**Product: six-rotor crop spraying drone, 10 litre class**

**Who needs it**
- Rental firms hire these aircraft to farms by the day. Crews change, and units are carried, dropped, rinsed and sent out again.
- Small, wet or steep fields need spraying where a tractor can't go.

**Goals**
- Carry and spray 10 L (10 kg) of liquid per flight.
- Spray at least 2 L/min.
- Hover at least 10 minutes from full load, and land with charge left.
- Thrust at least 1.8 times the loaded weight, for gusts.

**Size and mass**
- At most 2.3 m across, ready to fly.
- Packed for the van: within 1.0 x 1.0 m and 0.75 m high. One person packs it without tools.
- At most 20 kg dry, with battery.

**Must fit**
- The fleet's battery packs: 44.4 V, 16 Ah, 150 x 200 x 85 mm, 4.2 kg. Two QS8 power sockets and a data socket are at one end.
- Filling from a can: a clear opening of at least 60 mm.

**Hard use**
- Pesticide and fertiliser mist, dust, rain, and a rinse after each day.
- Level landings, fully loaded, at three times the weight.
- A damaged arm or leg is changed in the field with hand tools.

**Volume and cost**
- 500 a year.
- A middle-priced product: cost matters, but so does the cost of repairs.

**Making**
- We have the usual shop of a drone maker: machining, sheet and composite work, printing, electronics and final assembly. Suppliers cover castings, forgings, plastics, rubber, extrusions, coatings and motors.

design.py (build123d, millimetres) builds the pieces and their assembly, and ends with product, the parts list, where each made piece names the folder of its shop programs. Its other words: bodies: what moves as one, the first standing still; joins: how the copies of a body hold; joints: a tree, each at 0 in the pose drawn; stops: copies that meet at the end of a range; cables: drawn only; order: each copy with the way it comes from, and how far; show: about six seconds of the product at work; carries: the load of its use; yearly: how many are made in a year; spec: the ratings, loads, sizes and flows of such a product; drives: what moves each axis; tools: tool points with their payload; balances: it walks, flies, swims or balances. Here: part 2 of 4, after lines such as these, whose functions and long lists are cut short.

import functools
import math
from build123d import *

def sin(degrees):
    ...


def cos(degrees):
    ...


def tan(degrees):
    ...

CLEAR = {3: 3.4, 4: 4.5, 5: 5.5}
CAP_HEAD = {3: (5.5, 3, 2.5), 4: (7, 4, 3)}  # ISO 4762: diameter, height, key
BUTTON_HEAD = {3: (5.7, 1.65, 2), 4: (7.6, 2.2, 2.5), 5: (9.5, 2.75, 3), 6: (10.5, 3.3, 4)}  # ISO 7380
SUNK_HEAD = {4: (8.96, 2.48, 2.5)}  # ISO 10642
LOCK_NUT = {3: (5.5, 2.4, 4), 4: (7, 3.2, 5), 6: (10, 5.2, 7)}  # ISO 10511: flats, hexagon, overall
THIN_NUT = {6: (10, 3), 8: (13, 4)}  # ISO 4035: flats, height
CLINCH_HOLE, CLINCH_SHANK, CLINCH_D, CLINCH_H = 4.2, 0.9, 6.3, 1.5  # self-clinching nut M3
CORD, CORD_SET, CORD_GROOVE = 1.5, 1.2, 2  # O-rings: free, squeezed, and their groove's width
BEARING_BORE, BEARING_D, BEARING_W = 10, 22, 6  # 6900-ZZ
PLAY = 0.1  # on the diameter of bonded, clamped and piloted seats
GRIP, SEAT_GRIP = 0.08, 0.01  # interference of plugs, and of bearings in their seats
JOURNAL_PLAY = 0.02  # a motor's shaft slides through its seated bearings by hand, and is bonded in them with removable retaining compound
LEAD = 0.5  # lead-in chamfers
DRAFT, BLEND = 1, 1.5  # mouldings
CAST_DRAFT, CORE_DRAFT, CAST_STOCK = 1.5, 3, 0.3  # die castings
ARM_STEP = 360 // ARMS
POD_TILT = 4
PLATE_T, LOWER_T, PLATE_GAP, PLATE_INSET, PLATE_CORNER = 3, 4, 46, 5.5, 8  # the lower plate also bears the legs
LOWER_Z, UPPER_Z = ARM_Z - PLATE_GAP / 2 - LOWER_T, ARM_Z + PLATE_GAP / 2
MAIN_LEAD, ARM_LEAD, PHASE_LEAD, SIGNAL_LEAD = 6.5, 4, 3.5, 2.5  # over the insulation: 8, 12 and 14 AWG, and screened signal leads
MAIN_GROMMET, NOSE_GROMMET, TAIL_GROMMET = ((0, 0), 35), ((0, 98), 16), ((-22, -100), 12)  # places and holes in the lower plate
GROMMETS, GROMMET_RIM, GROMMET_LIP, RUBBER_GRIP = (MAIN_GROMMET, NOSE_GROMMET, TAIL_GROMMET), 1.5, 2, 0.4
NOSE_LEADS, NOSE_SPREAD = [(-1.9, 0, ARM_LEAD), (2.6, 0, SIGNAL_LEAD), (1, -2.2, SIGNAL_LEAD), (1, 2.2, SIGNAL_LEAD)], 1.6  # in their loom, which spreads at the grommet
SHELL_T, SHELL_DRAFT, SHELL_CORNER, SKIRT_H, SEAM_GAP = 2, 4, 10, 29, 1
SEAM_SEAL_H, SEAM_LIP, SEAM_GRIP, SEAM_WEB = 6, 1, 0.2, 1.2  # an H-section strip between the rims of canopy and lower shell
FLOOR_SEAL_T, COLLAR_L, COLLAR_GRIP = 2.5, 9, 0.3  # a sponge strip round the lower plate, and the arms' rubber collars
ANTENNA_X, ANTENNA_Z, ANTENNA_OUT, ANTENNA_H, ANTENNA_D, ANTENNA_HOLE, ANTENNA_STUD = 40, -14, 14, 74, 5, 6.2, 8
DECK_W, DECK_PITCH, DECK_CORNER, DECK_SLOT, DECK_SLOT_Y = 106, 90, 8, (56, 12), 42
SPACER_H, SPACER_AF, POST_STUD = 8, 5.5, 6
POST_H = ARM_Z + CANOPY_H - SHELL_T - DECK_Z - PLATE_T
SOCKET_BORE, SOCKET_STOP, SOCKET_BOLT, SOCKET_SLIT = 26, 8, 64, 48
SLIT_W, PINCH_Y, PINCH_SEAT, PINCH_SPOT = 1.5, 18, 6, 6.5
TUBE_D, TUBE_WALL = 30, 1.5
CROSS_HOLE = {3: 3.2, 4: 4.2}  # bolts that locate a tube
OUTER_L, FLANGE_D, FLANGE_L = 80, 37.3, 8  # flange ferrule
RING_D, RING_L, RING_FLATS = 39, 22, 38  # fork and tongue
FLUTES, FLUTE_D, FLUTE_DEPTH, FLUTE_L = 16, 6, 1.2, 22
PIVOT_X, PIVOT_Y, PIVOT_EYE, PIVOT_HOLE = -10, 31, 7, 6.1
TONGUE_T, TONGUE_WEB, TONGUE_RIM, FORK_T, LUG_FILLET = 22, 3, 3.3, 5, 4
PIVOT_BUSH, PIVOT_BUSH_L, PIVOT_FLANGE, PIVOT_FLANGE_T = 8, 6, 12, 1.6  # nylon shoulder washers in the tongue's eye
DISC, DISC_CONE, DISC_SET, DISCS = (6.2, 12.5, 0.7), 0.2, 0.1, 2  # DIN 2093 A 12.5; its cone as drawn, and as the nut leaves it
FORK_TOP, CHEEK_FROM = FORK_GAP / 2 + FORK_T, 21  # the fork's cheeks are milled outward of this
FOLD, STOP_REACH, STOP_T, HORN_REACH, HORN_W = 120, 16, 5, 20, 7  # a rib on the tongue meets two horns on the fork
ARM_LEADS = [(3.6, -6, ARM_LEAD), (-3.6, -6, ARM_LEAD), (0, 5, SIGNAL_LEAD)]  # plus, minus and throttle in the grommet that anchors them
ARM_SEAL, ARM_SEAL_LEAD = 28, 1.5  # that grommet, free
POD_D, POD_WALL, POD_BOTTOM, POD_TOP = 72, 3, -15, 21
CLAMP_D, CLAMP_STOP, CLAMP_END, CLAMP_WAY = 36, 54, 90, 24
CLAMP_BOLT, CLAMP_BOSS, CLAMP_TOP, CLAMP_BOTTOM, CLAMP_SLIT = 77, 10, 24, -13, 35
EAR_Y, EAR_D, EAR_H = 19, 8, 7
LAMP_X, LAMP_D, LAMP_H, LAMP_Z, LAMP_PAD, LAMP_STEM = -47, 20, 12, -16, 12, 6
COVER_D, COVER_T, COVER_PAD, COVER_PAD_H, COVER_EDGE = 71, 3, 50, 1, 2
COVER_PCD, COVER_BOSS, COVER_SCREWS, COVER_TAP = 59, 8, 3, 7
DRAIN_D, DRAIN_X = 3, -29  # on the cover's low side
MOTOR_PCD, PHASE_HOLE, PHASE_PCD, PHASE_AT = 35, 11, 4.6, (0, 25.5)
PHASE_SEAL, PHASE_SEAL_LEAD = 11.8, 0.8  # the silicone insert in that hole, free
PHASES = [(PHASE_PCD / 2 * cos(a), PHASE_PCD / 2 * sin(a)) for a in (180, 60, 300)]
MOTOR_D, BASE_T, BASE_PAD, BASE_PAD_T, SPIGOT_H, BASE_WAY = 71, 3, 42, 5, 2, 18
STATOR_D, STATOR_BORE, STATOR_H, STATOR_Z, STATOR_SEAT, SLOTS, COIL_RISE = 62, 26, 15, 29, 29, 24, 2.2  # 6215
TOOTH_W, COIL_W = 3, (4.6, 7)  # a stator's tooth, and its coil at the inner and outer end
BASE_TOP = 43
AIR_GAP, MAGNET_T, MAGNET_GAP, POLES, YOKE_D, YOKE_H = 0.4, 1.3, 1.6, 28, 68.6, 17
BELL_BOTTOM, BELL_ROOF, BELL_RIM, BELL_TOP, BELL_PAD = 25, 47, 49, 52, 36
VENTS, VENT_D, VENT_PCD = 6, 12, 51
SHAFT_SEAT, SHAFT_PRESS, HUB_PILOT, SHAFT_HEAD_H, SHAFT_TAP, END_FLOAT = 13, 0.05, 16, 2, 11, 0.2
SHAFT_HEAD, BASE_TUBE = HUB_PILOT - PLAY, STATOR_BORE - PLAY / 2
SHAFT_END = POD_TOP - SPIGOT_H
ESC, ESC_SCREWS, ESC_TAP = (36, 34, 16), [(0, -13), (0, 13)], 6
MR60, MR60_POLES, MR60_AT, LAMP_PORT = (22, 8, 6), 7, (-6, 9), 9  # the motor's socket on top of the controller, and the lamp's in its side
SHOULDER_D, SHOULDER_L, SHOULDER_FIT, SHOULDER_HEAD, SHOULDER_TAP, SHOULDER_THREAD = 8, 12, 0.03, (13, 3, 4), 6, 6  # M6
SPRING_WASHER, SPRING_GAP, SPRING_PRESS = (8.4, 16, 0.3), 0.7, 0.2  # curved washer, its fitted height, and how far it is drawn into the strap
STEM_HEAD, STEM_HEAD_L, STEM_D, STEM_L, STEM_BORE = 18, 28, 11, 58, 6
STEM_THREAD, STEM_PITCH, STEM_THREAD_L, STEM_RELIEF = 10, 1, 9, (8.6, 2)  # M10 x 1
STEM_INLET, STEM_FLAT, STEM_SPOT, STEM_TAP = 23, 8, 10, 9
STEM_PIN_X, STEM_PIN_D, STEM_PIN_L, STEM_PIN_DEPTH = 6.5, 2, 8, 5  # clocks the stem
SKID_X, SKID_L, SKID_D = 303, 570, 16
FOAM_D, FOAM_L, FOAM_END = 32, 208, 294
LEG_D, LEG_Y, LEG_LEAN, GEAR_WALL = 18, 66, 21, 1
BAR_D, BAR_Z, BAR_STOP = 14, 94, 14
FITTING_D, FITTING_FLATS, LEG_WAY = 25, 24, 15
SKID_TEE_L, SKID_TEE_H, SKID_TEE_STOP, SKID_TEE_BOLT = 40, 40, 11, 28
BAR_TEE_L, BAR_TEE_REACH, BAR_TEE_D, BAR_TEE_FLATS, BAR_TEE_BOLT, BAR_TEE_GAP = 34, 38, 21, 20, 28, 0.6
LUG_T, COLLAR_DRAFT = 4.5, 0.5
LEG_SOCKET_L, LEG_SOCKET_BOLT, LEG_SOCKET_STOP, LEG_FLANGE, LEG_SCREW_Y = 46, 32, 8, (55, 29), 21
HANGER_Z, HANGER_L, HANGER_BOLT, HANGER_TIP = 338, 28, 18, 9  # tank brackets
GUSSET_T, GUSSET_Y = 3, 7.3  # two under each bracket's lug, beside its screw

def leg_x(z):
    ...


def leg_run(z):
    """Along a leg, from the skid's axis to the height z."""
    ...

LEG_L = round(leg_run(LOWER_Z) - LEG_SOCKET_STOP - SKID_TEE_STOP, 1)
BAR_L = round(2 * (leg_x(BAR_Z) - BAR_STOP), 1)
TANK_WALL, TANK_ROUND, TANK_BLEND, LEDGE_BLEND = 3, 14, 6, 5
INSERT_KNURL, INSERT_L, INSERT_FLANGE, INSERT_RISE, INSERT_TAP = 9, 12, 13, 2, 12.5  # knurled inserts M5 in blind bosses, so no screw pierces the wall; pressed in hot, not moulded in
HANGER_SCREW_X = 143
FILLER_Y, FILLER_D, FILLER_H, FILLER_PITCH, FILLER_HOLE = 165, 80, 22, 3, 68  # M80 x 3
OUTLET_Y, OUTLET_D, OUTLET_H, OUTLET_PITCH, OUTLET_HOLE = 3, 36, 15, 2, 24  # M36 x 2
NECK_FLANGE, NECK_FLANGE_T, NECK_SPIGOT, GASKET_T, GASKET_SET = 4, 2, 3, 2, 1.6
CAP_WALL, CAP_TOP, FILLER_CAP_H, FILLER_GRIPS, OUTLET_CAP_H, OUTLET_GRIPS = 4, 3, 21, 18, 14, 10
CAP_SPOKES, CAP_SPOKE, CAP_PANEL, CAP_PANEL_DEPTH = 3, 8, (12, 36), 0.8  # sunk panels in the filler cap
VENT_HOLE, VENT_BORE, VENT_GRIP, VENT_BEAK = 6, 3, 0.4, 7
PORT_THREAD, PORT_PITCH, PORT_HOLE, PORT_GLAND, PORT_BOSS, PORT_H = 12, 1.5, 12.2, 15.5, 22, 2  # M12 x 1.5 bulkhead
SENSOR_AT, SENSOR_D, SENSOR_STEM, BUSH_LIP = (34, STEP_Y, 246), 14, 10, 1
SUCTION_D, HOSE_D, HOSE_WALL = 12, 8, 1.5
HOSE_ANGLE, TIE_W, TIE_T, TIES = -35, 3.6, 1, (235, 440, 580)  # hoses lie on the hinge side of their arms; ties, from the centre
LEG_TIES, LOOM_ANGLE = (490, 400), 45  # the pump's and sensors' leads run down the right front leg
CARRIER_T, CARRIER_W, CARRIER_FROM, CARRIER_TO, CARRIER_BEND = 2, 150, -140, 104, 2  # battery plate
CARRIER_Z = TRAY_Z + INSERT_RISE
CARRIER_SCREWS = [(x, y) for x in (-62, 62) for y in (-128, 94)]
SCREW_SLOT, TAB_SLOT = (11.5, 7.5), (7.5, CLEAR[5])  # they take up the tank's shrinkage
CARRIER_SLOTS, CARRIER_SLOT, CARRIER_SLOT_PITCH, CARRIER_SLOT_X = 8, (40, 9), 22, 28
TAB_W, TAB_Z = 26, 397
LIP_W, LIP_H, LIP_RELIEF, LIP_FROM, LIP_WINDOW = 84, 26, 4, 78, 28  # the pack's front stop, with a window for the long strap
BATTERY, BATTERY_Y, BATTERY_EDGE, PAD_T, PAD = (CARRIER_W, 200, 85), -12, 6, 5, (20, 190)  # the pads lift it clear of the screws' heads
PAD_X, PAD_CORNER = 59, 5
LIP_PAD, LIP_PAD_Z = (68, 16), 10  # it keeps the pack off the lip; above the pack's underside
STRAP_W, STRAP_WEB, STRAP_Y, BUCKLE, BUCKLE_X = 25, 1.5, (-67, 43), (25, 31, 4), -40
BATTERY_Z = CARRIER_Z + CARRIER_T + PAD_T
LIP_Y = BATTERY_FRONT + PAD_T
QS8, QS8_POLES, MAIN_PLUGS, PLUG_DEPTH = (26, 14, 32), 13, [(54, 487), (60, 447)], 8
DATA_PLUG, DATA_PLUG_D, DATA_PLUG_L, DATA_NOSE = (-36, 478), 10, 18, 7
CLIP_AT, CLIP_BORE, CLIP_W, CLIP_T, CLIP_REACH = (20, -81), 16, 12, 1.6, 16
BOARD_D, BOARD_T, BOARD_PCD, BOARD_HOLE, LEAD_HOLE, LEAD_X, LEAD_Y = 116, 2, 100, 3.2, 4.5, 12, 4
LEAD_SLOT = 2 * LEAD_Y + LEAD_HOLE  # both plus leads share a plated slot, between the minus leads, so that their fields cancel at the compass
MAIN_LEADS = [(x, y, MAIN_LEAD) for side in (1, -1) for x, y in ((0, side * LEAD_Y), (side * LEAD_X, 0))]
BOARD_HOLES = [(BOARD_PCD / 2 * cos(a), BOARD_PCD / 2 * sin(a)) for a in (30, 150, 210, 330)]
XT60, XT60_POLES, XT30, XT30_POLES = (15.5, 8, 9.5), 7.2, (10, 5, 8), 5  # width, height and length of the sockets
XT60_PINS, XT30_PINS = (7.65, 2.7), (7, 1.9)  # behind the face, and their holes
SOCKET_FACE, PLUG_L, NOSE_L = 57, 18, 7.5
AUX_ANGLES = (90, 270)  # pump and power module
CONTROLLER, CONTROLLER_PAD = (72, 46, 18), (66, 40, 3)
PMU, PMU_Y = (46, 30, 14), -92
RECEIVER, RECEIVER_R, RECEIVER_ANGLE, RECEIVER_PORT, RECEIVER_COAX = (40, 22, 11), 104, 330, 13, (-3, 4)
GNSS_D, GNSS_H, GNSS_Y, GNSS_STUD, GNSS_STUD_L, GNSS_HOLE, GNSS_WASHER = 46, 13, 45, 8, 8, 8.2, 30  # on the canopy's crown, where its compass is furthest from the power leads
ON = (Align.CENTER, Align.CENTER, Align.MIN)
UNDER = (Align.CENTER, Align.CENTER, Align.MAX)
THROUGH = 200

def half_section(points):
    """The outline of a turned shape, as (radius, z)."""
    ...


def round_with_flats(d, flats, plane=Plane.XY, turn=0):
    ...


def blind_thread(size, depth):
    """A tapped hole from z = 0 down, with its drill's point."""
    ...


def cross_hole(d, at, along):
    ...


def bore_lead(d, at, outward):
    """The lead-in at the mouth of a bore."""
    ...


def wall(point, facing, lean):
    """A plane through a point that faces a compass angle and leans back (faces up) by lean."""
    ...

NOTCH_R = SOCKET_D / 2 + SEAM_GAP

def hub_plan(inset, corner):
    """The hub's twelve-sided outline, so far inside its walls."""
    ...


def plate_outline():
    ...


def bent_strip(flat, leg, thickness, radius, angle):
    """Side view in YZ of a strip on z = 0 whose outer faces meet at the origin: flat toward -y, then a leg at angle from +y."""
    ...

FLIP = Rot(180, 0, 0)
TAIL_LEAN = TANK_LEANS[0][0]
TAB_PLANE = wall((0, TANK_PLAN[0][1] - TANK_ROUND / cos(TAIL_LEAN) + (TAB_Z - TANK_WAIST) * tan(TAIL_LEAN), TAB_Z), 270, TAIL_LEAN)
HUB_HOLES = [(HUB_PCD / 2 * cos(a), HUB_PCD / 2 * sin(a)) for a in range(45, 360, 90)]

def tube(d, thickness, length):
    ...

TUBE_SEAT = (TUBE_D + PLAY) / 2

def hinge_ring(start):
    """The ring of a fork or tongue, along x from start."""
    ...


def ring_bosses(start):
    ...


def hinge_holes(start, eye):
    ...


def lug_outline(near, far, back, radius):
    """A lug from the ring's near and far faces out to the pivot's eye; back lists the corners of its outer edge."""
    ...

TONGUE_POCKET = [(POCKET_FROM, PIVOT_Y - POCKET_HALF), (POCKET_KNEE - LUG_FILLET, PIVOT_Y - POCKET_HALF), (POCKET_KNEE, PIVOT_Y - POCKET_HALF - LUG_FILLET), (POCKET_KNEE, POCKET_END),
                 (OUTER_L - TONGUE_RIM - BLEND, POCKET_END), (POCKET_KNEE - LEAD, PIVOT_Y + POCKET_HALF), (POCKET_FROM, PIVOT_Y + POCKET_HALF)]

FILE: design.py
def tongue_casting():
    start, rib = OUTER_L - RING_L, (PIVOT_X + STOP_REACH, PIVOT_Y)
    lug = lug_outline(start, OUTER_L, [(start + LUG_FILLET, PIVOT_Y + PIVOT_EYE)], 2 * LUG_FILLET)
    with BuildSketch() as stop:
        with Locations(rib):
            RectangleRounded(STOP_T, 2 * PIVOT_EYE, 2 * LEAD)
    with BuildSketch() as pocket:
        with BuildLine():
            FilletPolyline(*TONGUE_POCKET, radius=BLEND, close=True)
        make_face()
    depth, small = (TONGUE_T - TONGUE_WEB) / 2, STOP_REACH - STOP_T / 2 - LEAD - PIVOT_EYE
    with BuildPart() as cores:
        extrude(Plane.XY.offset(-TONGUE_T / 2) * pocket.sketch, depth, taper=CORE_DRAFT)
        with Locations((PIVOT_X + PIVOT_EYE + small / 2, PIVOT_Y, -TONGUE_T / 2)):
            Cone(small / 2, small / 2 - depth * tan(CORE_DRAFT), depth, align=ON)
        fillet(cores.edges().group_by(Axis.Z)[-1], BLEND / 2)
        mirror(about=Plane.XY)
    with BuildPart() as tongue:
        extrude(lug, TONGUE_T / 2, taper=CAST_DRAFT)
        mirror(about=Plane.XY)
        extrude(stop.sketch, FORK_TOP, both=True, taper=CAST_DRAFT)
        add(cores.part, mode=Mode.SUBTRACT)
        hinge_ring(start)
        ring_bosses(start)
    return tongue.part


def make_tongue():
    casting = tongue_casting()
    with BuildPart() as tongue:
        add(casting)
        hinge_holes(OUTER_L - RING_L, PIVOT_BUSH)
    return tongue.part


# ================================================================ drive pod
TO_HUB = Vector(-cos(POD_TILT), 0, sin(POD_TILT))
CLAMP_PLANE = Plane((0, 0, 0), x_dir=(0, 1, 0), z_dir=TO_HUB)
CLAMP_MID = CLAMP_BOLT * tan(POD_TILT)
COVER_HOLES = [(COVER_PCD / 2 * cos(a), COVER_PCD / 2 * sin(a)) for a in range(0, 360, 360 // COVER_SCREWS)]
MOTOR_HOLES = [(MOTOR_PCD / 2 * cos(a), MOTOR_PCD / 2 * sin(a)) for a in range(45, 360, 90)]
POD_ROOF = POD_TOP - POD_WALL
EARS = [(-CLAMP_BOLT, y) for y in (-EAR_Y, EAR_Y)]


def drafted_post(d, z0, z1, widest, draft=CAST_DRAFT):
    """The outline of a round that is d across at the height widest and narrows from there to z0 and z1."""
    return half_section([(0, z0), *((d / 2 - abs(z - widest) * tan(draft), z) for z in sorted({z0, widest, z1})), (0, z1)])


def mount_casting(stock=0.0):
    """The motor mount as cast, with stock on the faces that are machined."""
    room = POD_D / 2 - POD_WALL
    with BuildPart() as mount:
        revolve(drafted_post(POD_D, POD_BOTTOM - stock, POD_TOP + stock, 0), Axis.Z)
        with Locations(CLAMP_PLANE):
            Cylinder(CLAMP_D / 2, CLAMP_END + stock, align=ON)
        with BuildPart(mode=Mode.PRIVATE) as trim:
            Cylinder(POD_D / 2 + LEAD, THROUGH, align=UNDER)
        with Locations((0, 0, POD_BOTTOM - stock)):
            add(trim.part, mode=Mode.SUBTRACT)
        for spots, post in (([(-CLAMP_BOLT, 0)], drafted_post(CLAMP_BOSS, CLAMP_BOTTOM - stock, CLAMP_TOP + stock, CLAMP_MID)),
                            (EARS, drafted_post(EAR_D, CLAMP_MID - EAR_H, CLAMP_MID + EAR_H, CLAMP_MID)), ([(LAMP_X, 0)], drafted_post(LAMP_PAD, LAMP_Z - stock, 0, 0))):
            with Locations(spots):
                add(revolve(post, Axis.Z, mode=Mode.PRIVATE))
        depth = POD_ROOF - POD_BOTTOM
        with BuildPart(mode=Mode.PRIVATE) as hollow:
            revolve(half_section([(0, POD_BOTTOM - 1), (room + tan(CAST_DRAFT), POD_BOTTOM - 1), (room - depth * tan(CAST_DRAFT), POD_ROOF), (0, POD_ROOF)]), Axis.Z)
            fillet(hollow.edges().filter_by(GeomType.CIRCLE).sort_by(Axis.Z)[-1], 1.5)
            with BuildSketch(Plane.XY.offset(POD_ROOF + 1)) as bosses:
                with PolarLocations(COVER_PCD / 2 + COVER_BOSS / 2, COVER_SCREWS):
                    SlotCenterToCenter(COVER_BOSS, COVER_BOSS + 2 * depth * tan(CAST_DRAFT))
            extrude(bosses.sketch, -depth - 3, taper=CAST_DRAFT, mode=Mode.SUBTRACT)
        add(hollow.part, mode=Mode.SUBTRACT)
    return mount.part


def make_motor_mount():
    casting, thread = mount_casting(), blind_thread(3, COVER_TAP)
    way, inside = CLAMP_WAY / 2, POD_D / 2 - 3 * POD_WALL
    bore = half_section([(0, inside), (way, inside), (way, CLAMP_STOP), (TUBE_SEAT, CLAMP_STOP), (TUBE_SEAT, CLAMP_END - LEAD), (TUBE_SEAT + LEAD, CLAMP_END), (0, CLAMP_END)])
    with BuildPart() as mount:
        add(casting)
        with Locations(CLAMP_PLANE):
            add(revolve(bore, Axis.Z, mode=Mode.PRIVATE), mode=Mode.SUBTRACT)
        with Locations((CLAMP_SLIT - CLAMP_END, 0, CLAMP_MID)):
            Box(2 * CLAMP_SLIT, 2 * CLAMP_D, SLIT_W, align=(Align.MAX, Align.CENTER, Align.CENTER), mode=Mode.SUBTRACT)
        cross_hole(CROSS_HOLE[4], (-CLAMP_BOLT, 0, 0), (0, 0, 1))
        with Locations([(x, y, CLAMP_MID) for x, y in EARS]):
            Hole(3 / 2, CLAMP_D)  # M3
            Cylinder(CLEAR[3] / 2, CLAMP_D, align=ON, mode=Mode.SUBTRACT)
            with Locations((0, 0, PINCH_SEAT)):
                Cylinder(PINCH_SPOT / 2, CLAMP_D, align=ON, mode=Mode.SUBTRACT)
        with Locations((0, 0, POD_TOP)):
            Hole(STATOR_BORE / 2, POD_WALL)
            with Locations(MOTOR_HOLES):
                Hole(CLEAR[4] / 2, POD_WALL)
            with Locations(PHASE_AT):
                Hole(PHASE_HOLE / 2, POD_WALL)
        with Locations([Pos(x, y, POD_BOTTOM) * FLIP for x, y in COVER_HOLES]):
            add(thread, mode=Mode.SUBTRACT)
        with Locations((LAMP_X, 0, LAMP_Z)):
            Hole(LAMP_STEM / 2, -LAMP_Z)  # M6
    return mount.part


COVER_OUT = [(COVER_D / 2 - COVER_EDGE, -COVER_T), (COVER_D / 2, COVER_EDGE - COVER_T), (COVER_D / 2, 0), (COVER_PAD / 2, 0), (COVER_PAD / 2, COVER_PAD_H)]


def make_mount_cover():
    with BuildPart() as cover:
        revolve(half_section([(0, -COVER_T), *COVER_OUT, (0, COVER_PAD_H)]), Axis.Z)
        with Locations((0, 0, COVER_PAD_H)):
            CounterSinkHole(CLEAR[4] / 2, SUNK_HEAD[4][0] / 2, counter_sink_angle=90)
        with Locations(COVER_HOLES + ESC_SCREWS):
            Hole(CLEAR[3] / 2)
        with Locations((STEM_PIN_X, 0)):
            Hole((STEM_PIN_D + 2 * PLAY) / 2)
        with Locations((DRAIN_X, 0)):
            Hole(DRAIN_D / 2)
    return cover.part


BASE_OUT = [(BASE_TUBE / 2 - LEAD, SHAFT_END), (BASE_TUBE / 2, SHAFT_END + LEAD), (BASE_TUBE / 2, POD_TOP), (MOTOR_D / 2, POD_TOP), (MOTOR_D / 2, POD_TOP + BASE_T),
            (BASE_PAD / 2 + BASE_PAD_T - BASE_T, POD_TOP + BASE_T), (BASE_PAD / 2, POD_TOP + BASE_PAD_T), (STATOR_SEAT / 2, POD_TOP + BASE_PAD_T), (STATOR_SEAT / 2, STATOR_Z),
            (BASE_TUBE / 2, STATOR_Z), (BASE_TUBE / 2, BASE_TOP - LEAD), (BASE_TUBE / 2 - LEAD, BASE_TOP)]
BEARING_SEAT = (BEARING_D - SEAT_GRIP) / 2  # fit M6
BASE_IN = [(BEARING_SEAT + LEAD, SHAFT_END), (BEARING_SEAT, SHAFT_END + LEAD), (BEARING_SEAT, SHAFT_END + BEARING_W), (BASE_WAY / 2, SHAFT_END + BEARING_W),
           (BASE_WAY / 2, BASE_TOP - BEARING_W), (BEARING_SEAT, BASE_TOP - BEARING_W), (BEARING_SEAT, BASE_TOP - LEAD), (BEARING_SEAT + LEAD, BASE_TOP)]


def make_motor_base():
    with BuildPart() as base:
        revolve(half_section(BASE_OUT + BASE_IN[::-1]), Axis.Z)
        with Locations(MOTOR_HOLES):
            Hole(4 / 2, THROUGH)  # M4
        with Locations(PHASE_AT):
            Hole(PHASE_HOLE / 2, THROUGH)
    return base.part


YOKE_Z = STATOR_Z + (STATOR_H - YOKE_H) / 2
YOKE_SEAT, YOKE_BORE = (YOKE_D + PLAY) / 2, STATOR_D / 2 + AIR_GAP + MAGNET_T
BELL_OUT = [(MOTOR_D / 2, BELL_BOTTOM), (MOTOR_D / 2, BELL_RIM - 2 * LEAD), (MOTOR_D / 2 - 2 * LEAD, BELL_RIM), (BELL_PAD / 2 + BELL_TOP - BELL_RIM, BELL_RIM), (BELL_PAD / 2, BELL_TOP)]
BELL_IN = [(YOKE_SEAT + LEAD / 2, BELL_BOTTOM), (YOKE_SEAT, BELL_BOTTOM + LEAD), (YOKE_SEAT, YOKE_Z + YOKE_H), (YOKE_BORE, YOKE_Z + YOKE_H), (YOKE_BORE, BELL_ROOF),
           (SHAFT_SEAT / 2, BELL_ROOF), (SHAFT_SEAT / 2, BELL_TOP - LEAD), (SHAFT_SEAT / 2 + LEAD, BELL_TOP)]
VENT_HOLES = [(VENT_PCD / 2 * cos(a), VENT_PCD / 2 * sin(a)) for a in range(0, 360, 360 // VENTS)]


def make_bell():
    with BuildPart() as bell:
        revolve(half_section(BELL_OUT + BELL_IN[::-1]), Axis.Z)
        with Locations(VENT_HOLES):
            Hole(VENT_D / 2, THROUGH)
        with Locations(HUB_HOLES):
            Hole(3 / 2, THROUGH)  # M3
    return bell.part


SHAFT_FIT, JOURNAL = (SHAFT_SEAT + SHAFT_PRESS) / 2, (BEARING_BORE - JOURNAL_PLAY) / 2  # fit f7
SHAFT_OUT = [(JOURNAL - LEAD, SHAFT_END), (JOURNAL, SHAFT_END + LEAD), (JOURNAL, BASE_TOP + END_FLOAT), (SHAFT_FIT - LEAD / 2, BASE_TOP + END_FLOAT), (SHAFT_FIT, BASE_TOP + 2 * LEAD),
             (SHAFT_FIT, BELL_TOP), (SHAFT_HEAD / 2, BELL_TOP), (SHAFT_HEAD / 2, BELL_TOP + SHAFT_HEAD_H - LEAD), (SHAFT_HEAD / 2 - LEAD, BELL_TOP + SHAFT_HEAD_H)]


def make_motor_shaft():
    thread = blind_thread(6, SHAFT_TAP)
    with BuildPart() as shaft:
        revolve(half_section([(0, SHAFT_END), *SHAFT_OUT, (0, BELL_TOP + SHAFT_HEAD_H)]), Axis.Z)
        with Locations(Pos(0, 0, SHAFT_END) * FLIP):
            add(thread, mode=Mode.SUBTRACT)
    return shaft.part


STEM_END = -STEM_L - STEM_THREAD_L
STEM_OUT = [(STEM_THREAD / 2 - 0.7, STEM_END), (STEM_THREAD / 2, STEM_END + 0.7), (STEM_THREAD / 2, -STEM_L - STEM_RELIEF[1]), (STEM_RELIEF[0] / 2, -STEM_L - STEM_RELIEF[1]),
            (STEM_RELIEF[0] / 2, -STEM_L), (STEM_D / 2, -STEM_L), (STEM_D / 2, -STEM_HEAD_L - (STEM_HEAD - STEM_D) / 2), (STEM_HEAD / 2, -STEM_HEAD_L), (STEM_HEAD / 2, -LEAD), (STEM_HEAD / 2 - LEAD, 0)]
STEM_DRILLED = -STEM_INLET + STEM_BORE / 2 + LEAD


def make_nozzle_stem():
    thread = blind_thread(4, STEM_TAP)
    with BuildPart() as stem:
        revolve(half_section([(STEM_BORE / 2, STEM_END), *STEM_OUT, (0, 0), (0, STEM_DRILLED + STEM_BORE / 2 / tan(59)), (STEM_BORE / 2, STEM_DRILLED)]), Axis.Z)
        add(thread, mode=Mode.SUBTRACT)
        with Locations((STEM_PIN_X, 0)):
            Hole(STEM_PIN_D / 2, STEM_PIN_DEPTH)
        with Locations(Plane((-STEM_FLAT, 0, -STEM_INLET), z_dir=(-1, 0, 0))):
            Cylinder(STEM_SPOT / 2, STEM_HEAD, align=ON, mode=Mode.SUBTRACT)
            Cylinder(5 / 2, STEM_FLAT, align=UNDER, mode=Mode.SUBTRACT)  # M5
    return stem.part


# ================================================================ landing gear; fittings have z up the leg and x outward
LEVEL = Plane((0, 0, 0), x_dir=(cos(LEG_LEAN), 0, -sin(LEG_LEAN)), z_dir=(sin(LEG_LEAN), 0, cos(LEG_LEAN)))  # the horizontal, seen from a leg
LEG_SEAT = (LEG_D + PLAY) / 2
LEG_BOLTS = [((0, 0, run - SKID_TEE_STOP), along) for run, along in ((SKID_TEE_BOLT, (1, 0, 0)), (leg_run(BAR_Z), (0, 1, 0)),
                                                                      (leg_run(HANGER_Z) - HANGER_BOLT, (0, 1, 0)), (leg_run(LOWER_Z) - LEG_SOCKET_BOLT, (0, 1, 0)))]
SKID_BOLTS = [((0, 0, SKID_L / 2 + end * LEG_Y), (1, 0, 0)) for end in (-1, 1)]
BAR_BOLTS = [((0, 0, z), (0, 1, 0)) for z in (BAR_TEE_BOLT - BAR_STOP, BAR_L - BAR_TEE_BOLT + BAR_STOP)]


def gear_tube(d, length, holes):
    with BuildPart() as part:
        tube(d, GEAR_WALL, length)
        for at, along in holes:
            cross_hole(CROSS_HOLE[3], at, along)
    return part.part


def make_leg():
    return gear_tube(LEG_D, LEG_L, LEG_BOLTS)


def make_skid():
    return gear_tube(SKID_D, SKID_L, SKID_BOLTS)


def make_crossbar():
    return gear_tube(BAR_D, BAR_L, BAR_BOLTS)


def leg_collar(length, bolt):
    """A drafted collar round a leg, cut off level at the origin, with flats for its cross bolt."""
    ends = [round_with_flats(FITTING_D + 2 * (z + bolt) * tan(COLLAR_DRAFT), FITTING_FLATS + 2 * (z + bolt) * tan(COLLAR_DRAFT), Plane.XY.offset(z)) for z in (-length, FITTING_D / 2)]
    loft(ends, ruled=True)
    split(bisect_by=LEVEL, keep=Keep.BOTTOM)


def leg_seat(way):
    """A leg's seat from z = 0 up, and the narrower way behind its drilled shoulder."""
    r = LEG_WAY / 2
    add(revolve(half_section([(0, -way), (r, -way), (r, (r - LEG_SEAT) / tan(59)), (LEG_SEAT, 0), (LEG_SEAT, THROUGH), (0, THROUGH)]), Axis.Z, mode=Mode.PRIVATE), mode=Mode.SUBTRACT)


def leg_socket_body():
    with BuildPart() as socket:
        leg_collar(LEG_SOCKET_L, LEG_SOCKET_BOLT)
        with BuildSketch(LEVEL) as flange:
            Ellipse(LEG_FLANGE[1] / 2, LEG_FLANGE[0] / 2)
        extrude(flange.sketch, LUG_T / cos(LEG_LEAN), dir=(0, 0, -1))
    return socket.part


def make_leg_socket():
    with BuildPart() as socket:
        add(leg_socket_body())
        with Locations(Pos(0, 0, -LEG_SOCKET_STOP) * FLIP):
            leg_seat(LEG_SOCKET_STOP + FITTING_D)
        bore_lead(2 * LEG_SEAT, (0, 0, -LEG_SOCKET_L), (0, 0, -1))
        cross_hole(CROSS_HOLE[3], (0, 0, -LEG_SOCKET_BOLT), (0, 1, 0))
        for y in (-LEG_SCREW_Y, LEG_SCREW_Y):
            cross_hole(CLEAR[4], (0, y, 0), LEVEL.z_dir)
    return socket.part


HANGER_REACH = leg_x(HANGER_Z) - HANGER_SCREW_X


def hanger_gussets():
    """Two drafted webs from the foot of the collar to the lug's screw."""
    tip, foot = LEVEL.x_dir * -(HANGER_REACH + 2) - Vector(0, 0, LUG_T / 2), BLEND - HANGER_L
    thin = GUSSET_T - 2 * (tip.Z - foot) * tan(COLLAR_DRAFT)
    with BuildSketch(Plane.XZ) as side:
        Polygon((0, -LUG_T / 2), (tip.X, tip.Z), (tip.X, tip.Z - LUG_T / 2), (-LEG_SEAT / 2, foot), (0, foot), align=None)
    with BuildSketch(Plane.YZ) as ends:
        with Locations((GUSSET_Y, 0), (-GUSSET_Y, 0)):
            Polygon((-thin / 2, foot), (thin / 2, foot), (GUSSET_T / 2, tip.Z), (-GUSSET_T / 2, tip.Z), align=None)
    with BuildPart() as gussets:
        extrude(side.sketch, FITTING_D, both=True)
        extrude(ends.sketch, THROUGH, both=True, mode=Mode.INTERSECT)
    return gussets.part


def tank_bracket_body():
    gussets = hanger_gussets()
    with BuildPart() as bracket:
        leg_collar(HANGER_L, HANGER_BOLT)
        add(gussets)
        with BuildSketch(LEVEL) as lug:
            Polygon((0, -LEG_SEAT - 2), (0, LEG_SEAT + 2), (-HANGER_REACH, HANGER_TIP), (-HANGER_REACH, -HANGER_TIP), align=None)
            with Locations((-HANGER_REACH, 0)):
                Circle(HANGER_TIP)
        extrude(lug.sketch, LUG_T / cos(LEG_LEAN), dir=(0, 0, -1))
    return bracket.part


def make_tank_bracket():
    with BuildPart() as bracket:
        add(tank_bracket_body())
        Hole(LEG_SEAT, THROUGH)
        bore_lead(2 * LEG_SEAT, (0, 0, -HANGER_L), (0, 0, -1))
        cross_hole(CROSS_HOLE[3], (0, 0, -HANGER_BOLT), (0, 1, 0))
        cross_hole(CLEAR[5], LEVEL.x_dir * -HANGER_REACH, LEVEL.z_dir)
    return bracket.part


BAR_PLANE = Plane((0, 0, 0), x_dir=(0, 1, 0), z_dir=-LEVEL.x_dir)


def bar_clamp(hand):
    """One of the two shells that squeeze a leg and a crossbar; hand 1 lies toward +y."""
    ends = [((0, 0, way * BAR_TEE_L / 2), Vector(0, 0, way)) for way in (1, -1)] + [(BAR_PLANE.z_dir * BAR_TEE_REACH, BAR_PLANE.z_dir)]
    leaning = [Plane(at, z_dir=way * cos(DRAFT) + Vector(0, sin(DRAFT), 0)) for at, way in ends]
    with BuildPart() as clamp:
        extrude(round_with_flats(FITTING_D, FITTING_FLATS), BAR_TEE_L / 2, both=True)
        for plane in leaning[:2]:
            split(bisect_by=plane, keep=Keep.BOTTOM)
        extrude(round_with_flats(BAR_TEE_D, BAR_TEE_FLATS, BAR_PLANE, 90), BAR_TEE_REACH)
        split(bisect_by=leaning[2], keep=Keep.BOTTOM)
        Hole(LEG_D / 2, THROUGH)
        with Locations(BAR_PLANE):
            Cylinder(BAR_D / 2, BAR_TEE_REACH, align=ON, mode=Mode.SUBTRACT)
        split(bisect_by=Plane.ZX.offset(BAR_TEE_GAP / 2))
        on_collar = [e for e in clamp.edges() if abs(math.hypot((e @ 0.5).X, (e @ 0.5).Y) - FITTING_D / 2) < 0.01]
        fillet([e for e in on_collar if (e @ 0.5).X < -FITTING_D / 4 and (e @ 0.5).Y > BAR_TEE_GAP and abs((e @ 0.5).Z) < BAR_TEE_L / 2 - 1], BLEND)
        for run in (0, BAR_TEE_BOLT):
            cross_hole(CROSS_HOLE[3], BAR_PLANE.z_dir * run, (0, 1, 0))
        if hand < 0:
            mirror(about=Plane.XZ, mode=Mode.REPLACE)
    return clamp.part


def make_left_bar_clamp():
    return bar_clamp(1)


def make_right_bar_clamp():
    return bar_clamp(-1)


def skid_tee_body():
    with BuildPart() as tee:
        extrude(round_with_flats(FITTING_D, FITTING_FLATS, Plane.XZ, turn=90), SKID_TEE_L / 2, both=True)
        extrude(round_with_flats(FITTING_D, FITTING_FLATS, turn=90), SKID_TEE_H)
        fillet(tee.edges().filter_by(GeomType.ELLIPSE), BLEND)
    return tee.part


def make_skid_tee():
    with BuildPart() as tee:
        add(skid_tee_body())
        cross_hole(SKID_D + PLAY, (0, 0, 0), (0, 1, 0))
        with Locations((0, 0, SKID_TEE_STOP)):
            leg_seat(SKID_TEE_STOP)
        bore_lead(2 * LEG_SEAT, (0, 0, SKID_TEE_H), (0, 0, 1))
        for end in (-1, 1):
            bore_lead(SKID_D + PLAY, (0, end * SKID_TEE_L / 2, 0), (0, end, 0))
        for z in (0, SKID_TEE_BOLT):
            cross_hole(CROSS_HOLE[3], (0, 0, z), (1, 0, 0))
    return tee.part


FOAM_FROM, FOAM_GRIP = FOAM_END - FOAM_L, 1.5


def make_skid_sleeve():
    with BuildPart() as sleeve:
        Cylinder(FOAM_D / 2, FOAM_L, align=ON)
        fillet(sleeve.edges().filter_by(GeomType.CIRCLE).sort_by(Axis.Z)[-1], FOAM_D * 3 / 8)
        fillet(sleeve.edges().filter_by(GeomType.CIRCLE).sort_by(Axis.Z)[0], FOAM_D / 8)
        Cylinder((SKID_D - FOAM_GRIP) / 2, SKID_L / 2 - FOAM_FROM, align=ON, mode=Mode.SUBTRACT)
    return sleeve.part


# ================================================================ tank fittings; a cap's origin is on its gasket, its skirt toward -z
def neck_outline(d, pitch, height, bore):
    """From the mouth down the outside; z = 0 lies on the tank's wall."""
    root, spigot, flange, relief = d / 2 - 0.7 * pitch, bore / 2 + NECK_SPIGOT - PLAY / 2, d / 2 + NECK_FLANGE, NECK_FLANGE_T + 2 * pitch
    return [(root, height), (d / 2, height - 0.7 * pitch), (d / 2, relief), (root, relief), (root, NECK_FLANGE_T), (flange, NECK_FLANGE_T), (flange, 0), (spigot, 0), (spigot, -TANK_WALL)]


def neck(d, pitch, height, bore):
    with BuildPart() as part:
        revolve(half_section([(bore / 2, height), *neck_outline(d, pitch, height, bore), (bore / 2, -TANK_WALL)]), Axis.Z)
    return part.part


FILLER_NECK, OUTLET_NECK = (FILLER_D, FILLER_PITCH, FILLER_H, FILLER_HOLE), (OUTLET_D, OUTLET_PITCH, OUTLET_H, OUTLET_HOLE)


def make_filler_neck():
    return neck(*FILLER_NECK)


def make_outlet_neck():
    return neck(*OUTLET_NECK)


def cap_shell(d, pitch, depth, grips):
    """A fluted screw cap; the gasket lies in its thread's relief."""
    rim, relief = d / 2 + CAP_WALL, d / 2 + LEAD / 2
    revolve(half_section([(0, 0), (relief, 0), (relief, -2 * pitch), (d / 2, -2 * pitch), (d / 2, LEAD - depth), (d / 2 + LEAD, -depth), (rim, -depth),
                          (rim, CAP_TOP - 2 * LEAD), (rim - 2 * LEAD, CAP_TOP), (0, CAP_TOP)]), Axis.Z)
    with Locations((0, 0, CAP_TOP)), PolarLocations(rim - FLUTE_DEPTH + FLUTE_D / 2, grips):
        Cylinder(FLUTE_D / 2, depth - CAP_TOP, align=UNDER, mode=Mode.SUBTRACT)


FILLER_SKIRT, OUTLET_SKIRT = (FILLER_D, FILLER_PITCH, FILLER_CAP_H, FILLER_GRIPS), (OUTLET_D, OUTLET_PITCH, OUTLET_CAP_H, OUTLET_GRIPS)


def cap_panel():
    """One of the sunk panels between the filler cap's spokes."""
    with BuildSketch() as panel:
        Circle(CAP_PANEL[1])
        Circle(CAP_PANEL[0], mode=Mode.SUBTRACT)
        for side in (-1, 1):
            with Locations(Rot(0, 0, side * (180 / CAP_SPOKES + 90)) * Pos(-CAP_SPOKE / 2, 0)):
                Rectangle(THROUGH, THROUGH, align=(Align.MIN, Align.CENTER), mode=Mode.SUBTRACT)
        fillet(panel.vertices(), FLUTE_D / 2 + LEAD)
    return panel.sketch


def make_filler_cap():
    with BuildPart() as cap:
        cap_shell(*FILLER_SKIRT)
        for k in range(CAP_SPOKES):
            extrude(Pos(0, 0, CAP_TOP) * Rot(0, 0, k * 360 / CAP_SPOKES) * cap_panel(), CAP_PANEL_DEPTH, dir=(0, 0, -1), mode=Mode.SUBTRACT)
        Hole(VENT_HOLE / 2, THROUGH)
    return cap.part


def make_outlet_cap():
    with BuildPart() as cap:
        cap_shell(*OUTLET_SKIRT)
        Cylinder(PORT_BOSS / 2, CAP_TOP + PORT_H, align=ON)
        with Locations((0, 0, CAP_TOP + PORT_H)):
            CounterBoreHole(PORT_HOLE / 2, PORT_GLAND / 2, CORD_SET, CAP_TOP + PORT_H)
    return cap.part


def gasket(outside, bore):
    with BuildPart() as ring:
        tube(outside, (outside - bore) / 2, GASKET_T)
    return ring.part


def make_filler_gasket():
    return gasket(FILLER_D + LEAD + PLAY, FILLER_HOLE)


def make_outlet_gasket():
    return gasket(OUTLET_D + LEAD + PLAY, OUTLET_HOLE)


TAB_SEAT = TAB_PLANE.offset(INSERT_RISE + CARRIER_T).origin  # under the head of the tab's screw
CARRIER_KNEE = TAB_SEAT.Y + (CARRIER_Z + CARRIER_T - TAB_SEAT.Z) * tan(TAIL_LEAN)
TAB_DROP = (CARRIER_Z + CARRIER_T - TAB_SEAT.Z) / cos(TAIL_LEAN)
TAB_END = 8


def carrier_outline():
    with BuildSketch() as outline:
        with Locations((0, (CARRIER_FROM + CARRIER_TO) / 2)):
            RectangleRounded(CARRIER_W, CARRIER_TO - CARRIER_FROM, DECK_CORNER)
        with Locations((0, BATTERY_Y)), GridLocations(2 * CARRIER_SLOT_X, CARRIER_SLOT_PITCH, 2, CARRIER_SLOTS):
            SlotOverall(*CARRIER_SLOT, mode=Mode.SUBTRACT)
        with Locations(CARRIER_SCREWS):
            SlotOverall(*SCREW_SLOT, rotation=90, mode=Mode.SUBTRACT)
        with Locations((0, LIP_FROM)):
            Rectangle(LIP_W + 2 * LIP_RELIEF, THROUGH, align=(Align.CENTER, Align.MIN), mode=Mode.SUBTRACT)
    return outline.sketch


def make_battery_plate():
    knee = Pos(0, CARRIER_KNEE, CARRIER_T) * FLIP
    with BuildPart() as plate:
        extrude(carrier_outline(), CARRIER_T)
        extrude(knee * bent_strip(CARRIER_FROM - CARRIER_KNEE, TAB_DROP + TAB_END, CARRIER_T, CARRIER_BEND, 90 - TAIL_LEAN), TAB_W / 2, both=True)
        fillet(plate.edges().filter_by(lambda e: abs(e.length - CARRIER_T) < 0.01 and e.center().Z < -TAB_DROP), TAB_END)
        heel = LIP_Y + CARRIER_T
        extrude(Pos(0, heel, 0) * bent_strip(heel - LIP_FROM, LIP_H, CARRIER_T, CARRIER_BEND, 90), LIP_W / 2, both=True)
        fillet(plate.edges().filter_by(Axis.Y).group_by(Axis.Z)[-1], DECK_CORNER)
        with Locations((0, LIP_FROM, 0)):
            Box(LIP_WINDOW, THROUGH, CARRIER_T + PAD_T, align=(Align.CENTER, Align.MIN, Align.MIN), mode=Mode.SUBTRACT)
        with BuildSketch(Plane(TAB_SEAT - Vector(0, 0, CARRIER_Z), x_dir=(1, 0, 0), z_dir=TAB_PLANE.z_dir)):
            SlotOverall(*TAB_SLOT, rotation=90)
        extrude(amount=2 * CARRIER_T, both=True, mode=Mode.SUBTRACT)
    return plate.part


def foam_pad(width, length, thickness):
    with BuildPart() as pad:
        with BuildSketch():
            RectangleRounded(width, length, PAD_CORNER)
        extrude(amount=thickness)
    return pad.part


def make_battery_pad():
    return foam_pad(*PAD, PAD_T)


def make_lip_pad():
    return foam_pad(*LIP_PAD, PAD_T)


def make_damping_pad():
    return foam_pad(*CONTROLLER_PAD)

def make_power_board():
    with BuildPart() as board:
        Cylinder(BOARD_D / 2, BOARD_T, align=ON)
        with Locations(BOARD_HOLES):
            Hole(BOARD_HOLE / 2)
        with Locations((LEAD_X, 0), (-LEAD_X, 0)):
            Hole(LEAD_HOLE / 2)
        with BuildSketch():
            SlotOverall(LEAD_SLOT, LEAD_HOLE, rotation=90)
        extrude(amount=BOARD_T, mode=Mode.SUBTRACT)
        for (behind, d), poles, angles in ((XT60_PINS, XT60_POLES, range(0, 360, ARM_STEP)), (XT30_PINS, XT30_POLES, AUX_ANGLES)):
            with Locations([Rot(0, 0, a) * Pos(SOCKET_FACE - behind, y * poles / 2) for a in angles for y in (-1, 1)]):
                Hole(d / 2)
    return board.part


# ================================================================ bought parts
def key_socket(across, top, depth):
    with BuildSketch(Plane.XY.offset(top)) as hexagon:
        RegularPolygon(across / 2, 6, major_radius=False)
    extrude(hexagon.sketch, -depth, mode=Mode.SUBTRACT)


def hexagon(across, height, z=0):
    with BuildSketch(Plane.XY.offset(z)) as section:
        RegularPolygon(across / 2, 6, major_radius=False)
    extrude(section.sketch, height)


def shank(size, length):
    return [(0, -length), (size * 0.38, -length), (size / 2, size * 0.12 - length)]


@functools.cache
def cap_screw(size, length):
    d, h, key = CAP_HEAD[size]
    with BuildPart() as screw:
        revolve(half_section([*shank(size, length), (size / 2, 0), (d / 2, 0), (d / 2, 0.9 * h), (0.45 * d, h), (0, h)]), Axis.Z)
        key_socket(key, h, 0.55 * h)
    return screw.part


@functools.cache
def button_screw(size, length):
    d, h, key = BUTTON_HEAD[size]
    with BuildPart() as screw:
        with BuildSketch(Plane.XZ):
            with BuildLine():
                Polyline((0.62 * key, h), (0, h), *shank(size, length), (size / 2, 0), (d / 2, 0), (d / 2, 0.15 * h))
                RadiusArc((d / 2, 0.15 * h), (0.62 * key, h), -0.6 * d)
            make_face()
        revolve(axis=Axis.Z)
        key_socket(key, h, 0.6 * h)
    return screw.part


def make_shoulder_screw():
    d, h, key = SHOULDER_HEAD
    r = (SHOULDER_D - SHOULDER_FIT) / 2
    with BuildPart() as screw:
        revolve(half_section([*shank(SHOULDER_TAP, SHOULDER_L + SHOULDER_THREAD), (SHOULDER_TAP / 2, -SHOULDER_L), (r, -SHOULDER_L), (r, 0), (d / 2, 0), (d / 2, h - LEAD), (d / 2 - LEAD, h), (0, h)]), Axis.Z)
        key_socket(key, h, 0.7 * h)
    return screw.part


def sunk_screw(size, length):
    d, h, key = SUNK_HEAD[size]
    with BuildPart() as screw:
        revolve(half_section([*shank(size, length), (size / 2, -h), (d / 2, 0), (0, 0)]), Axis.Z)
        key_socket(key, 0, 0.7 * h)
    return screw.part


@functools.cache
def lock_nut(size):
    flats, body, height = LOCK_NUT[size]
    with BuildPart() as nut:
        hexagon(flats, body)
        with Locations((0, 0, body)):
            Cone(0.47 * flats, 0.4 * flats, height - body, align=ON)
        Hole(size / 2)
    return nut.part


@functools.cache
def ring(bore, outside, height):
    with BuildPart() as part:
        tube(outside, (outside - bore) / 2, height)
    return part.part


def o_ring(bore):
    with BuildPart() as part:
        Torus((bore + CORD) / 2, CORD / 2)
    return part.part


def make_spring_washer():
    """Bowed about y; it stands on two points of its rim."""
    bore, outside, thick = SPRING_WASHER
    rise = SPRING_GAP + SPRING_PRESS - thick
    radius = (outside ** 2 / 4 + rise ** 2) / (2 * rise)
    with BuildPart() as washer:
        with BuildSketch(Plane.XZ) as bow:
            with Locations((0, rise - radius)):
                Circle(radius + thick)
                Circle(radius, mode=Mode.SUBTRACT)
        extrude(bow.sketch, outside, both=True)
        Cylinder(outside / 2, outside, mode=Mode.INTERSECT)
        Hole(bore / 2, outside)
    return washer.part


def make_disc_spring():
    """It stands on its rim."""
    bore, outside, thick = DISC
    with BuildPart() as disc:
        revolve(half_section([(outside / 2, 0), (outside / 2, thick), (bore / 2, thick + DISC_CONE), (bore / 2, DISC_CONE)]), Axis.Z)
    return disc.part


def make_pivot_washer():
    """Its flange stands on z = 0, and its chamfer leads the tongue into the fork."""
    with BuildPart() as washer:
        Cylinder(PIVOT_FLANGE / 2, PIVOT_FLANGE_T, align=ON)
        chamfer(washer.edges().sort_by(Axis.Z)[-1], LEAD)
        Cylinder((PIVOT_BUSH + GRIP) / 2, PIVOT_BUSH_L, align=UNDER)
        Hole(PIVOT_HOLE / 2)
    return washer.part


def make_clinch_nut():
    with BuildPart() as nut:
        Cylinder(CLINCH_D / 2, CLINCH_H, align=ON)
        Cylinder(CLINCH_HOLE / 2, CLINCH_SHANK, align=UNDER)
        Hole(3 / 2)
    return nut.part


def make_spring_pin():
    with BuildPart() as pin:
        tube(STEM_PIN_D + GRIP / 2, STEM_PIN_D / 5, STEM_PIN_L)
        Box(STEM_PIN_D, STEM_PIN_D / 5, STEM_PIN_L, align=(Align.MIN, Align.CENTER, Align.MIN), mode=Mode.SUBTRACT)
    return pin.part


def make_spacer():
    with BuildPart() as spacer:
        hexagon(SPACER_AF, SPACER_H)
        Hole(3 / 2)
    return spacer.part


def make_canopy_post():
    with BuildPart() as post:
        hexagon(SPACER_AF, POST_H)
        Cylinder(3 / 2, POST_STUD, align=UNDER)
        with Locations((0, 0, POST_H)):
            Hole(3 / 2, SPACER_H)
    return post.part


def grommet(hole, bore, panel, lip, height):
    """A rubber grommet in a panel that stands on z = 0; lip is how far its lips overlap the hole."""
    rim, throat = hole / 2 + lip, hole / 2
    with BuildPart() as part:
        revolve(half_section([(bore / 2, -height), (rim - height / 2, -height), (rim, 0), (throat, 0), (throat, panel), (rim, panel), (rim - height / 2, panel + height), (bore / 2, panel + height)]), Axis.Z)
    return part.part


def lead_holes(leads):
    for x, y, d in leads:
        with Locations((x, y)):
            Hole(d / 2, THROUGH)


def sealing_grommet(hole, leads, rim=GROMMET_RIM):
    """A slit grommet in the lower plate that closes round each of its leads."""
    blank = grommet(hole + RUBBER_GRIP, 0, LOWER_T, rim, GROMMET_LIP)
    with BuildPart() as part:
        add(blank)
        lead_holes(leads)
    return part.part


def make_grommet():
    return sealing_grommet(MAIN_GROMMET[1], MAIN_LEADS)


def make_nose_grommet():
    return sealing_grommet(NOSE_GROMMET[1], [(NOSE_SPREAD * x, NOSE_SPREAD * y, d) for x, y, d in NOSE_LEADS])


def make_tail_grommet():
    return sealing_grommet(TAIL_GROMMET[1], [(0, 0, SIGNAL_LEAD)], BUSH_LIP - RUBBER_GRIP / 2)


def make_arm_grommet():
    """A slit plug in an arm socket's inner end: it anchors the leads and shuts the arm off from the hub."""
    with BuildPart() as plug:
        Cylinder(ARM_SEAL / 2, SOCKET_STOP - LEAD, align=ON)
        chamfer(plug.edges().sort_by(Axis.Z)[-1], ARM_SEAL_LEAD)
        Cylinder(ARM_SEAL / 2 + GROMMET_RIM, GROMMET_LIP, align=UNDER)
        lead_holes(ARM_LEADS)
    return plug.part


def hub_band(outside, inside, height):
    """A band round the hub between two insets from its walls, about z = 0."""
    extrude(hub_plan(outside, SHELL_CORNER - outside) - hub_plan(inside, SHELL_CORNER - inside), height / 2, both=True)


def seam_seal(start):
    """A length of H-section strip from the collar of the arm at this angle to the next."""
    with BuildPart() as seal:
        hub_band(-SEAM_LIP, SEAM_GRIP, SEAM_SEAL_H)
        hub_band(SEAM_GRIP, SHELL_T - SEAM_GRIP / 2, SEAM_WEB)
        hub_band(SHELL_T - SEAM_GRIP / 2, SHELL_T + SEAM_LIP, SEAM_SEAL_H)
        for arm, facing in ((start, start + 90), (start + ARM_STEP, start + ARM_STEP - 90)):
            split(bisect_by=wall((0, 0, 0), facing, 0).offset(NOTCH_R))
    return seal.part


def make_side_seal():
    return seam_seal(0)


def make_end_seal():
    return seam_seal(ARM_STEP)


def make_floor_seal():
    with BuildPart() as seal:
        extrude(hub_plan(PLATE_INSET - FLOOR_SEAL_T, PLATE_CORNER + FLOOR_SEAL_T) - plate_outline(), LOWER_T)
    return seal.part


def make_sensor_grommet():
    return grommet(SENSOR_D, SENSOR_STEM - 2 * LEAD, TANK_WALL, BUSH_LIP, GROMMET_LIP)


def make_vent_valve():
    """A duckbill in a grommet: it lets air into the tank and no liquid out."""
    seat = grommet(VENT_HOLE + VENT_GRIP, VENT_BORE, CAP_TOP, BUSH_LIP, BUSH_LIP)
    with BuildPart() as valve:
        add(seat)
        with Locations((0, 0, -BUSH_LIP)):
            Cone(VENT_BORE / 3, VENT_HOLE / 2, VENT_BEAK, align=UNDER)
            Cone(VENT_BORE / 6, VENT_BORE / 2, VENT_BEAK, align=UNDER, mode=Mode.SUBTRACT)
    return valve.part


def make_lead_clip():
    """A lined P-clip under a plate at z = 0; the leads pass along y."""
    r = CLIP_BORE / 2 + CLIP_T
    with BuildPart() as clip:
        Box(CLIP_REACH + CLIP_W / 2, CLIP_W, CLIP_T, align=(Align.MIN, Align.CENTER, Align.MAX))
        with Locations(Plane((0, 0, -r), z_dir=(0, 1, 0))):
            Cylinder(r, CLIP_W)
            Hole(CLIP_BORE / 2)
        with Locations((CLIP_REACH, 0)):
            Hole(CLEAR[4] / 2)
    return clip.part


def make_wire_bush():
    """Its head is squeezed in the motor's base, and its tail lines the mount's hole."""
    head, tail, end = PHASE_SEAL / 2, PHASE_HOLE / 2 - LEAD / 2, LEAD - BASE_T - POD_WALL
    with BuildPart() as bush:
        revolve(half_section([(0, 0), (head, 0), (head, PHASE_SEAL_LEAD - BASE_T), (tail, -BASE_T), (tail, end), (0, end)]), Axis.Z)
        lead_holes([(x, y, PHASE_LEAD) for x, y in PHASES])
    return bush.part


def beside(d, angle):
    """Where a hose or loom lies on a tube of this diameter, across its axis."""
    return Vector(cos(angle), sin(angle)) * ((d + HOSE_D) / 2 + PLAY)


HOSE_AT, LOOM_AT = tuple(beside(TUBE_D, HOSE_ANGLE))[:2], tuple(beside(LEG_D, LOOM_ANGLE))[:2]


def cable_tie(d, angle, head):
    """Round a tube along z and what lies beside it; angle and head are where that and the tie's head lie."""
    at = beside(d, angle)

    def belt(grow):
        small, large = HOSE_D / 2 + PLAY + grow, d / 2 + grow
        spread = math.degrees(math.acos((large - small) / at.length))
        with BuildSketch() as outline:
            Circle(large)
            with Locations(at):
                Circle(small)
            ways = [Vector(cos(angle + side * spread), sin(angle + side * spread)) for side in (-1, 1)]
            Polygon(ways[0] * large, at + ways[0] * small, at + ways[1] * small, ways[1] * large, align=None)
        return outline.sketch

    outside, inside = belt(TIE_T), belt(0)
    with BuildPart() as tie:
        extrude(outside, TIE_W / 2, both=True)
        with Locations(Rot(0, 0, head) * Pos(d / 2 + TIE_W / 2, 0)):
            Box(TIE_W, TIE_W + 2 * TIE_T, TIE_W + 2 * TIE_T)
        extrude(inside, TIE_W, both=True, mode=Mode.SUBTRACT)
    return tie.part


def make_stator():
    hub, shoe = STATOR_BORE / 2 + 4.5, 1.5
    tooth = STATOR_D / 2 - shoe - hub
    with BuildPart() as stator:
        with BuildSketch():
            Circle(STATOR_D / 2)
            Circle(STATOR_D / 2 - shoe, mode=Mode.SUBTRACT)
            with PolarLocations(STATOR_D / 2, SLOTS, 180 / SLOTS):
                Rectangle(3 * shoe, shoe, mode=Mode.SUBTRACT)
            with PolarLocations(hub + tooth / 2, SLOTS):
                Rectangle(tooth + shoe, TOOTH_W)
            Circle(hub)
            Circle(STATOR_BORE / 2, mode=Mode.SUBTRACT)
        extrude(amount=STATOR_H)
        for radius, width in zip((hub + 1, hub + tooth - 1), COIL_W):
            with BuildSketch(Plane.YZ.offset(radius)):
                with Locations((0, STATOR_H / 2)):
                    RectangleRounded(width, STATOR_H + 2 * COIL_RISE, BLEND)
        coil = loft(ruled=True, mode=Mode.PRIVATE)
        with PolarLocations(0, SLOTS):
            add(coil)
    return stator.part


def make_magnet_ring():
    with BuildPart() as rotor:
        with BuildSketch():
            Circle(YOKE_BORE)
            Circle(YOKE_BORE - MAGNET_T, mode=Mode.SUBTRACT)
            with PolarLocations(YOKE_BORE, POLES):
                Rectangle(3 * MAGNET_T, MAGNET_GAP, mode=Mode.SUBTRACT)
        extrude(amount=YOKE_H)
        tube(YOKE_D, YOKE_D / 2 - YOKE_BORE, YOKE_H)
    return rotor.part


def cased(size, ports=()):
    """A cased unit with plain sockets, each (x, y, width along x, width along y), sunk into its sides."""
    with BuildPart() as unit:
        with BuildSketch():
            RectangleRounded(size[0], size[1], 3)
        extrude(amount=size[2])
        chamfer(unit.edges().group_by(Axis.Z)[-1], 1.5)
        for x, y, wide, deep in ports:
            with Locations((x, y, size[2] / 2)):
                Box(wide, deep, 5, mode=Mode.SUBTRACT)
    return unit.part


MOTOR_SOCKET = Pos(*MR60_AT, ESC[2]) * Rot(0, 0, -90)


def make_esc():
    case, socket = cased(ESC, [(LAMP_PORT, -ESC[1] / 2, 5, 4)]), board_socket(MR60)
    with BuildPart() as esc:
        add(case)
        add(MOTOR_SOCKET * socket)
        with Locations(ESC_SCREWS):
            Hole(3 / 2, ESC_TAP)
    return esc.part


CONTROLLER_PORTS = [(-25 + 10 * k, end * CONTROLLER[1] / 2) for end in (1, -1) for k in range(6)]


def make_flight_controller():
    return cased(CONTROLLER, [*((x, y, 8, 4) for x, y in CONTROLLER_PORTS), (-CONTROLLER[0] / 2, 0, 4, 8)])


def make_power_module():
    return cased(PMU, [(x, PMU[1] / 2, 8, 4) for x in (-8, 8)])


def make_receiver():
    return cased(RECEIVER, [(RECEIVER_PORT, RECEIVER[1] / 2, 8, 4)])


def make_gnss():
    with BuildPart() as puck:
        Cylinder(GNSS_D / 2, GNSS_H, align=ON)
        fillet(puck.edges().sort_by(Axis.Z)[-1], GNSS_H / 3)
        Cylinder(GNSS_STUD / 2, GNSS_STUD_L, align=UNDER)
    return puck.part


def make_antenna():
    """Whip on an elbow with an M6 bulkhead stud; its seat is z = 0, and the whip rises along +y."""
    with BuildPart() as antenna:
        Cylinder(6 / 2, ANTENNA_STUD, align=UNDER)
        Cylinder(4.5, 3, align=ON)
        Cylinder(3.5, ANTENNA_OUT + 3.5, align=ON)
        with Locations(Plane((0, 0, ANTENNA_OUT), z_dir=(0, 1, 0))):
            Cone(ANTENNA_D * 0.6, ANTENNA_D * 0.4, ANTENNA_H, align=ON)
        fillet(antenna.edges().sort_by(Axis.Y)[-1], ANTENNA_D / 4)
    return antenna.part


def thin_nut(size):
    with BuildPart() as nut:
        hexagon(*THIN_NUT[size])
        Hole(size / 2)
    return nut.part


def make_lamp():
    with BuildPart() as lamp:
        Cylinder(LAMP_D / 2, LAMP_H, align=ON)
        fillet(lamp.edges().sort_by(Axis.Z)[-1], LAMP_H * 2 / 3)
        Cylinder(LAMP_STEM / 2, LAMP_STEM + 1, align=UNDER)
    return lamp.part


def board_socket(size):
    """An XT socket that lies on the board; its face is x = 0, and its keyed nose points to +x."""
    wide, high, long = size
    with BuildPart() as socket:
        Box(long, wide, high, align=(Align.MAX, Align.CENTER, Align.MIN))
        extrude(plug_key(wide - 2 + GRIP / 2, high - 2 + GRIP / 2, high / 2), NOSE_L)
    return socket.part


def plug_key(wide, high, z):
    with BuildSketch(Plane.YZ) as key:
        with Locations((0, z)):
            Rectangle(wide, high)
        chamfer(key.vertices().group_by(Axis.X)[-1], high / 3)
    return key.sketch


def lead_plug(size):
    wide, high, _ = size
    with BuildPart() as plug:
        Box(PLUG_L, wide, high, align=(Align.MIN, Align.CENTER, Align.MIN))
        extrude(plug_key(wide - 2, high - 2, high / 2), NOSE_L, mode=Mode.SUBTRACT)
    return plug.part


def make_main_plug():
    """A QS8 along +x; the first PLUG_DEPTH of it sits in the pack."""
    with BuildPart() as plug:
        extrude(plug_key(QS8[0], QS8[1], 0), QS8[2])
        extrude(plug_key(QS8[0] - 3 + GRIP / 2, QS8[1] - 3 + GRIP / 2, 0), -PLUG_DEPTH)
    return plug.part


def make_data_plug():
    with BuildPart() as plug:
        Cylinder(DATA_PLUG_D / 2, DATA_PLUG_L, rotation=(0, 90, 0), align=ON)
        extrude(plug_key(DATA_NOSE + GRIP / 2, DATA_NOSE - 2 + GRIP / 2, 0), -PLUG_DEPTH)
    return plug.part


def on_battery(x, z):
    return Pos(x, BATTERY_Y - BATTERY[1] / 2, z) * Rot(0, 0, -90)


def make_battery():
    with BuildPart() as pack:
        Box(*BATTERY, align=ON)
        fillet(pack.edges().filter_by(Axis.Y), BATTERY_EDGE)
        for at, wide, high in [*((at, QS8[0] - 3, QS8[1] - 3) for at in MAIN_PLUGS), (DATA_PLUG, DATA_NOSE, DATA_NOSE - 2)]:
            extrude(Pos(0, -BATTERY_Y, -BATTERY_Z) * on_battery(*at) * plug_key(wide, high, 0), -PLUG_DEPTH, mode=Mode.SUBTRACT)
    return pack.part


def make_battery_strap():
    high = BATTERY[2] + PAD_T + CARRIER_T
    with BuildPart() as strap:
        with BuildSketch(Plane.XZ):
            with Locations((0, high / 2)):
                inside = Rectangle(CARRIER_W, high)
            inside = fillet(inside.vertices().group_by(Axis.Y)[-1], BATTERY_EDGE)
            offset(amount=STRAP_WEB)
            add(inside, mode=Mode.SUBTRACT)
        extrude(amount=STRAP_W / 2, both=True)
        with Locations((BUCKLE_X, 0, high + STRAP_WEB)):
            Box(*BUCKLE, align=ON)
    return strap.part
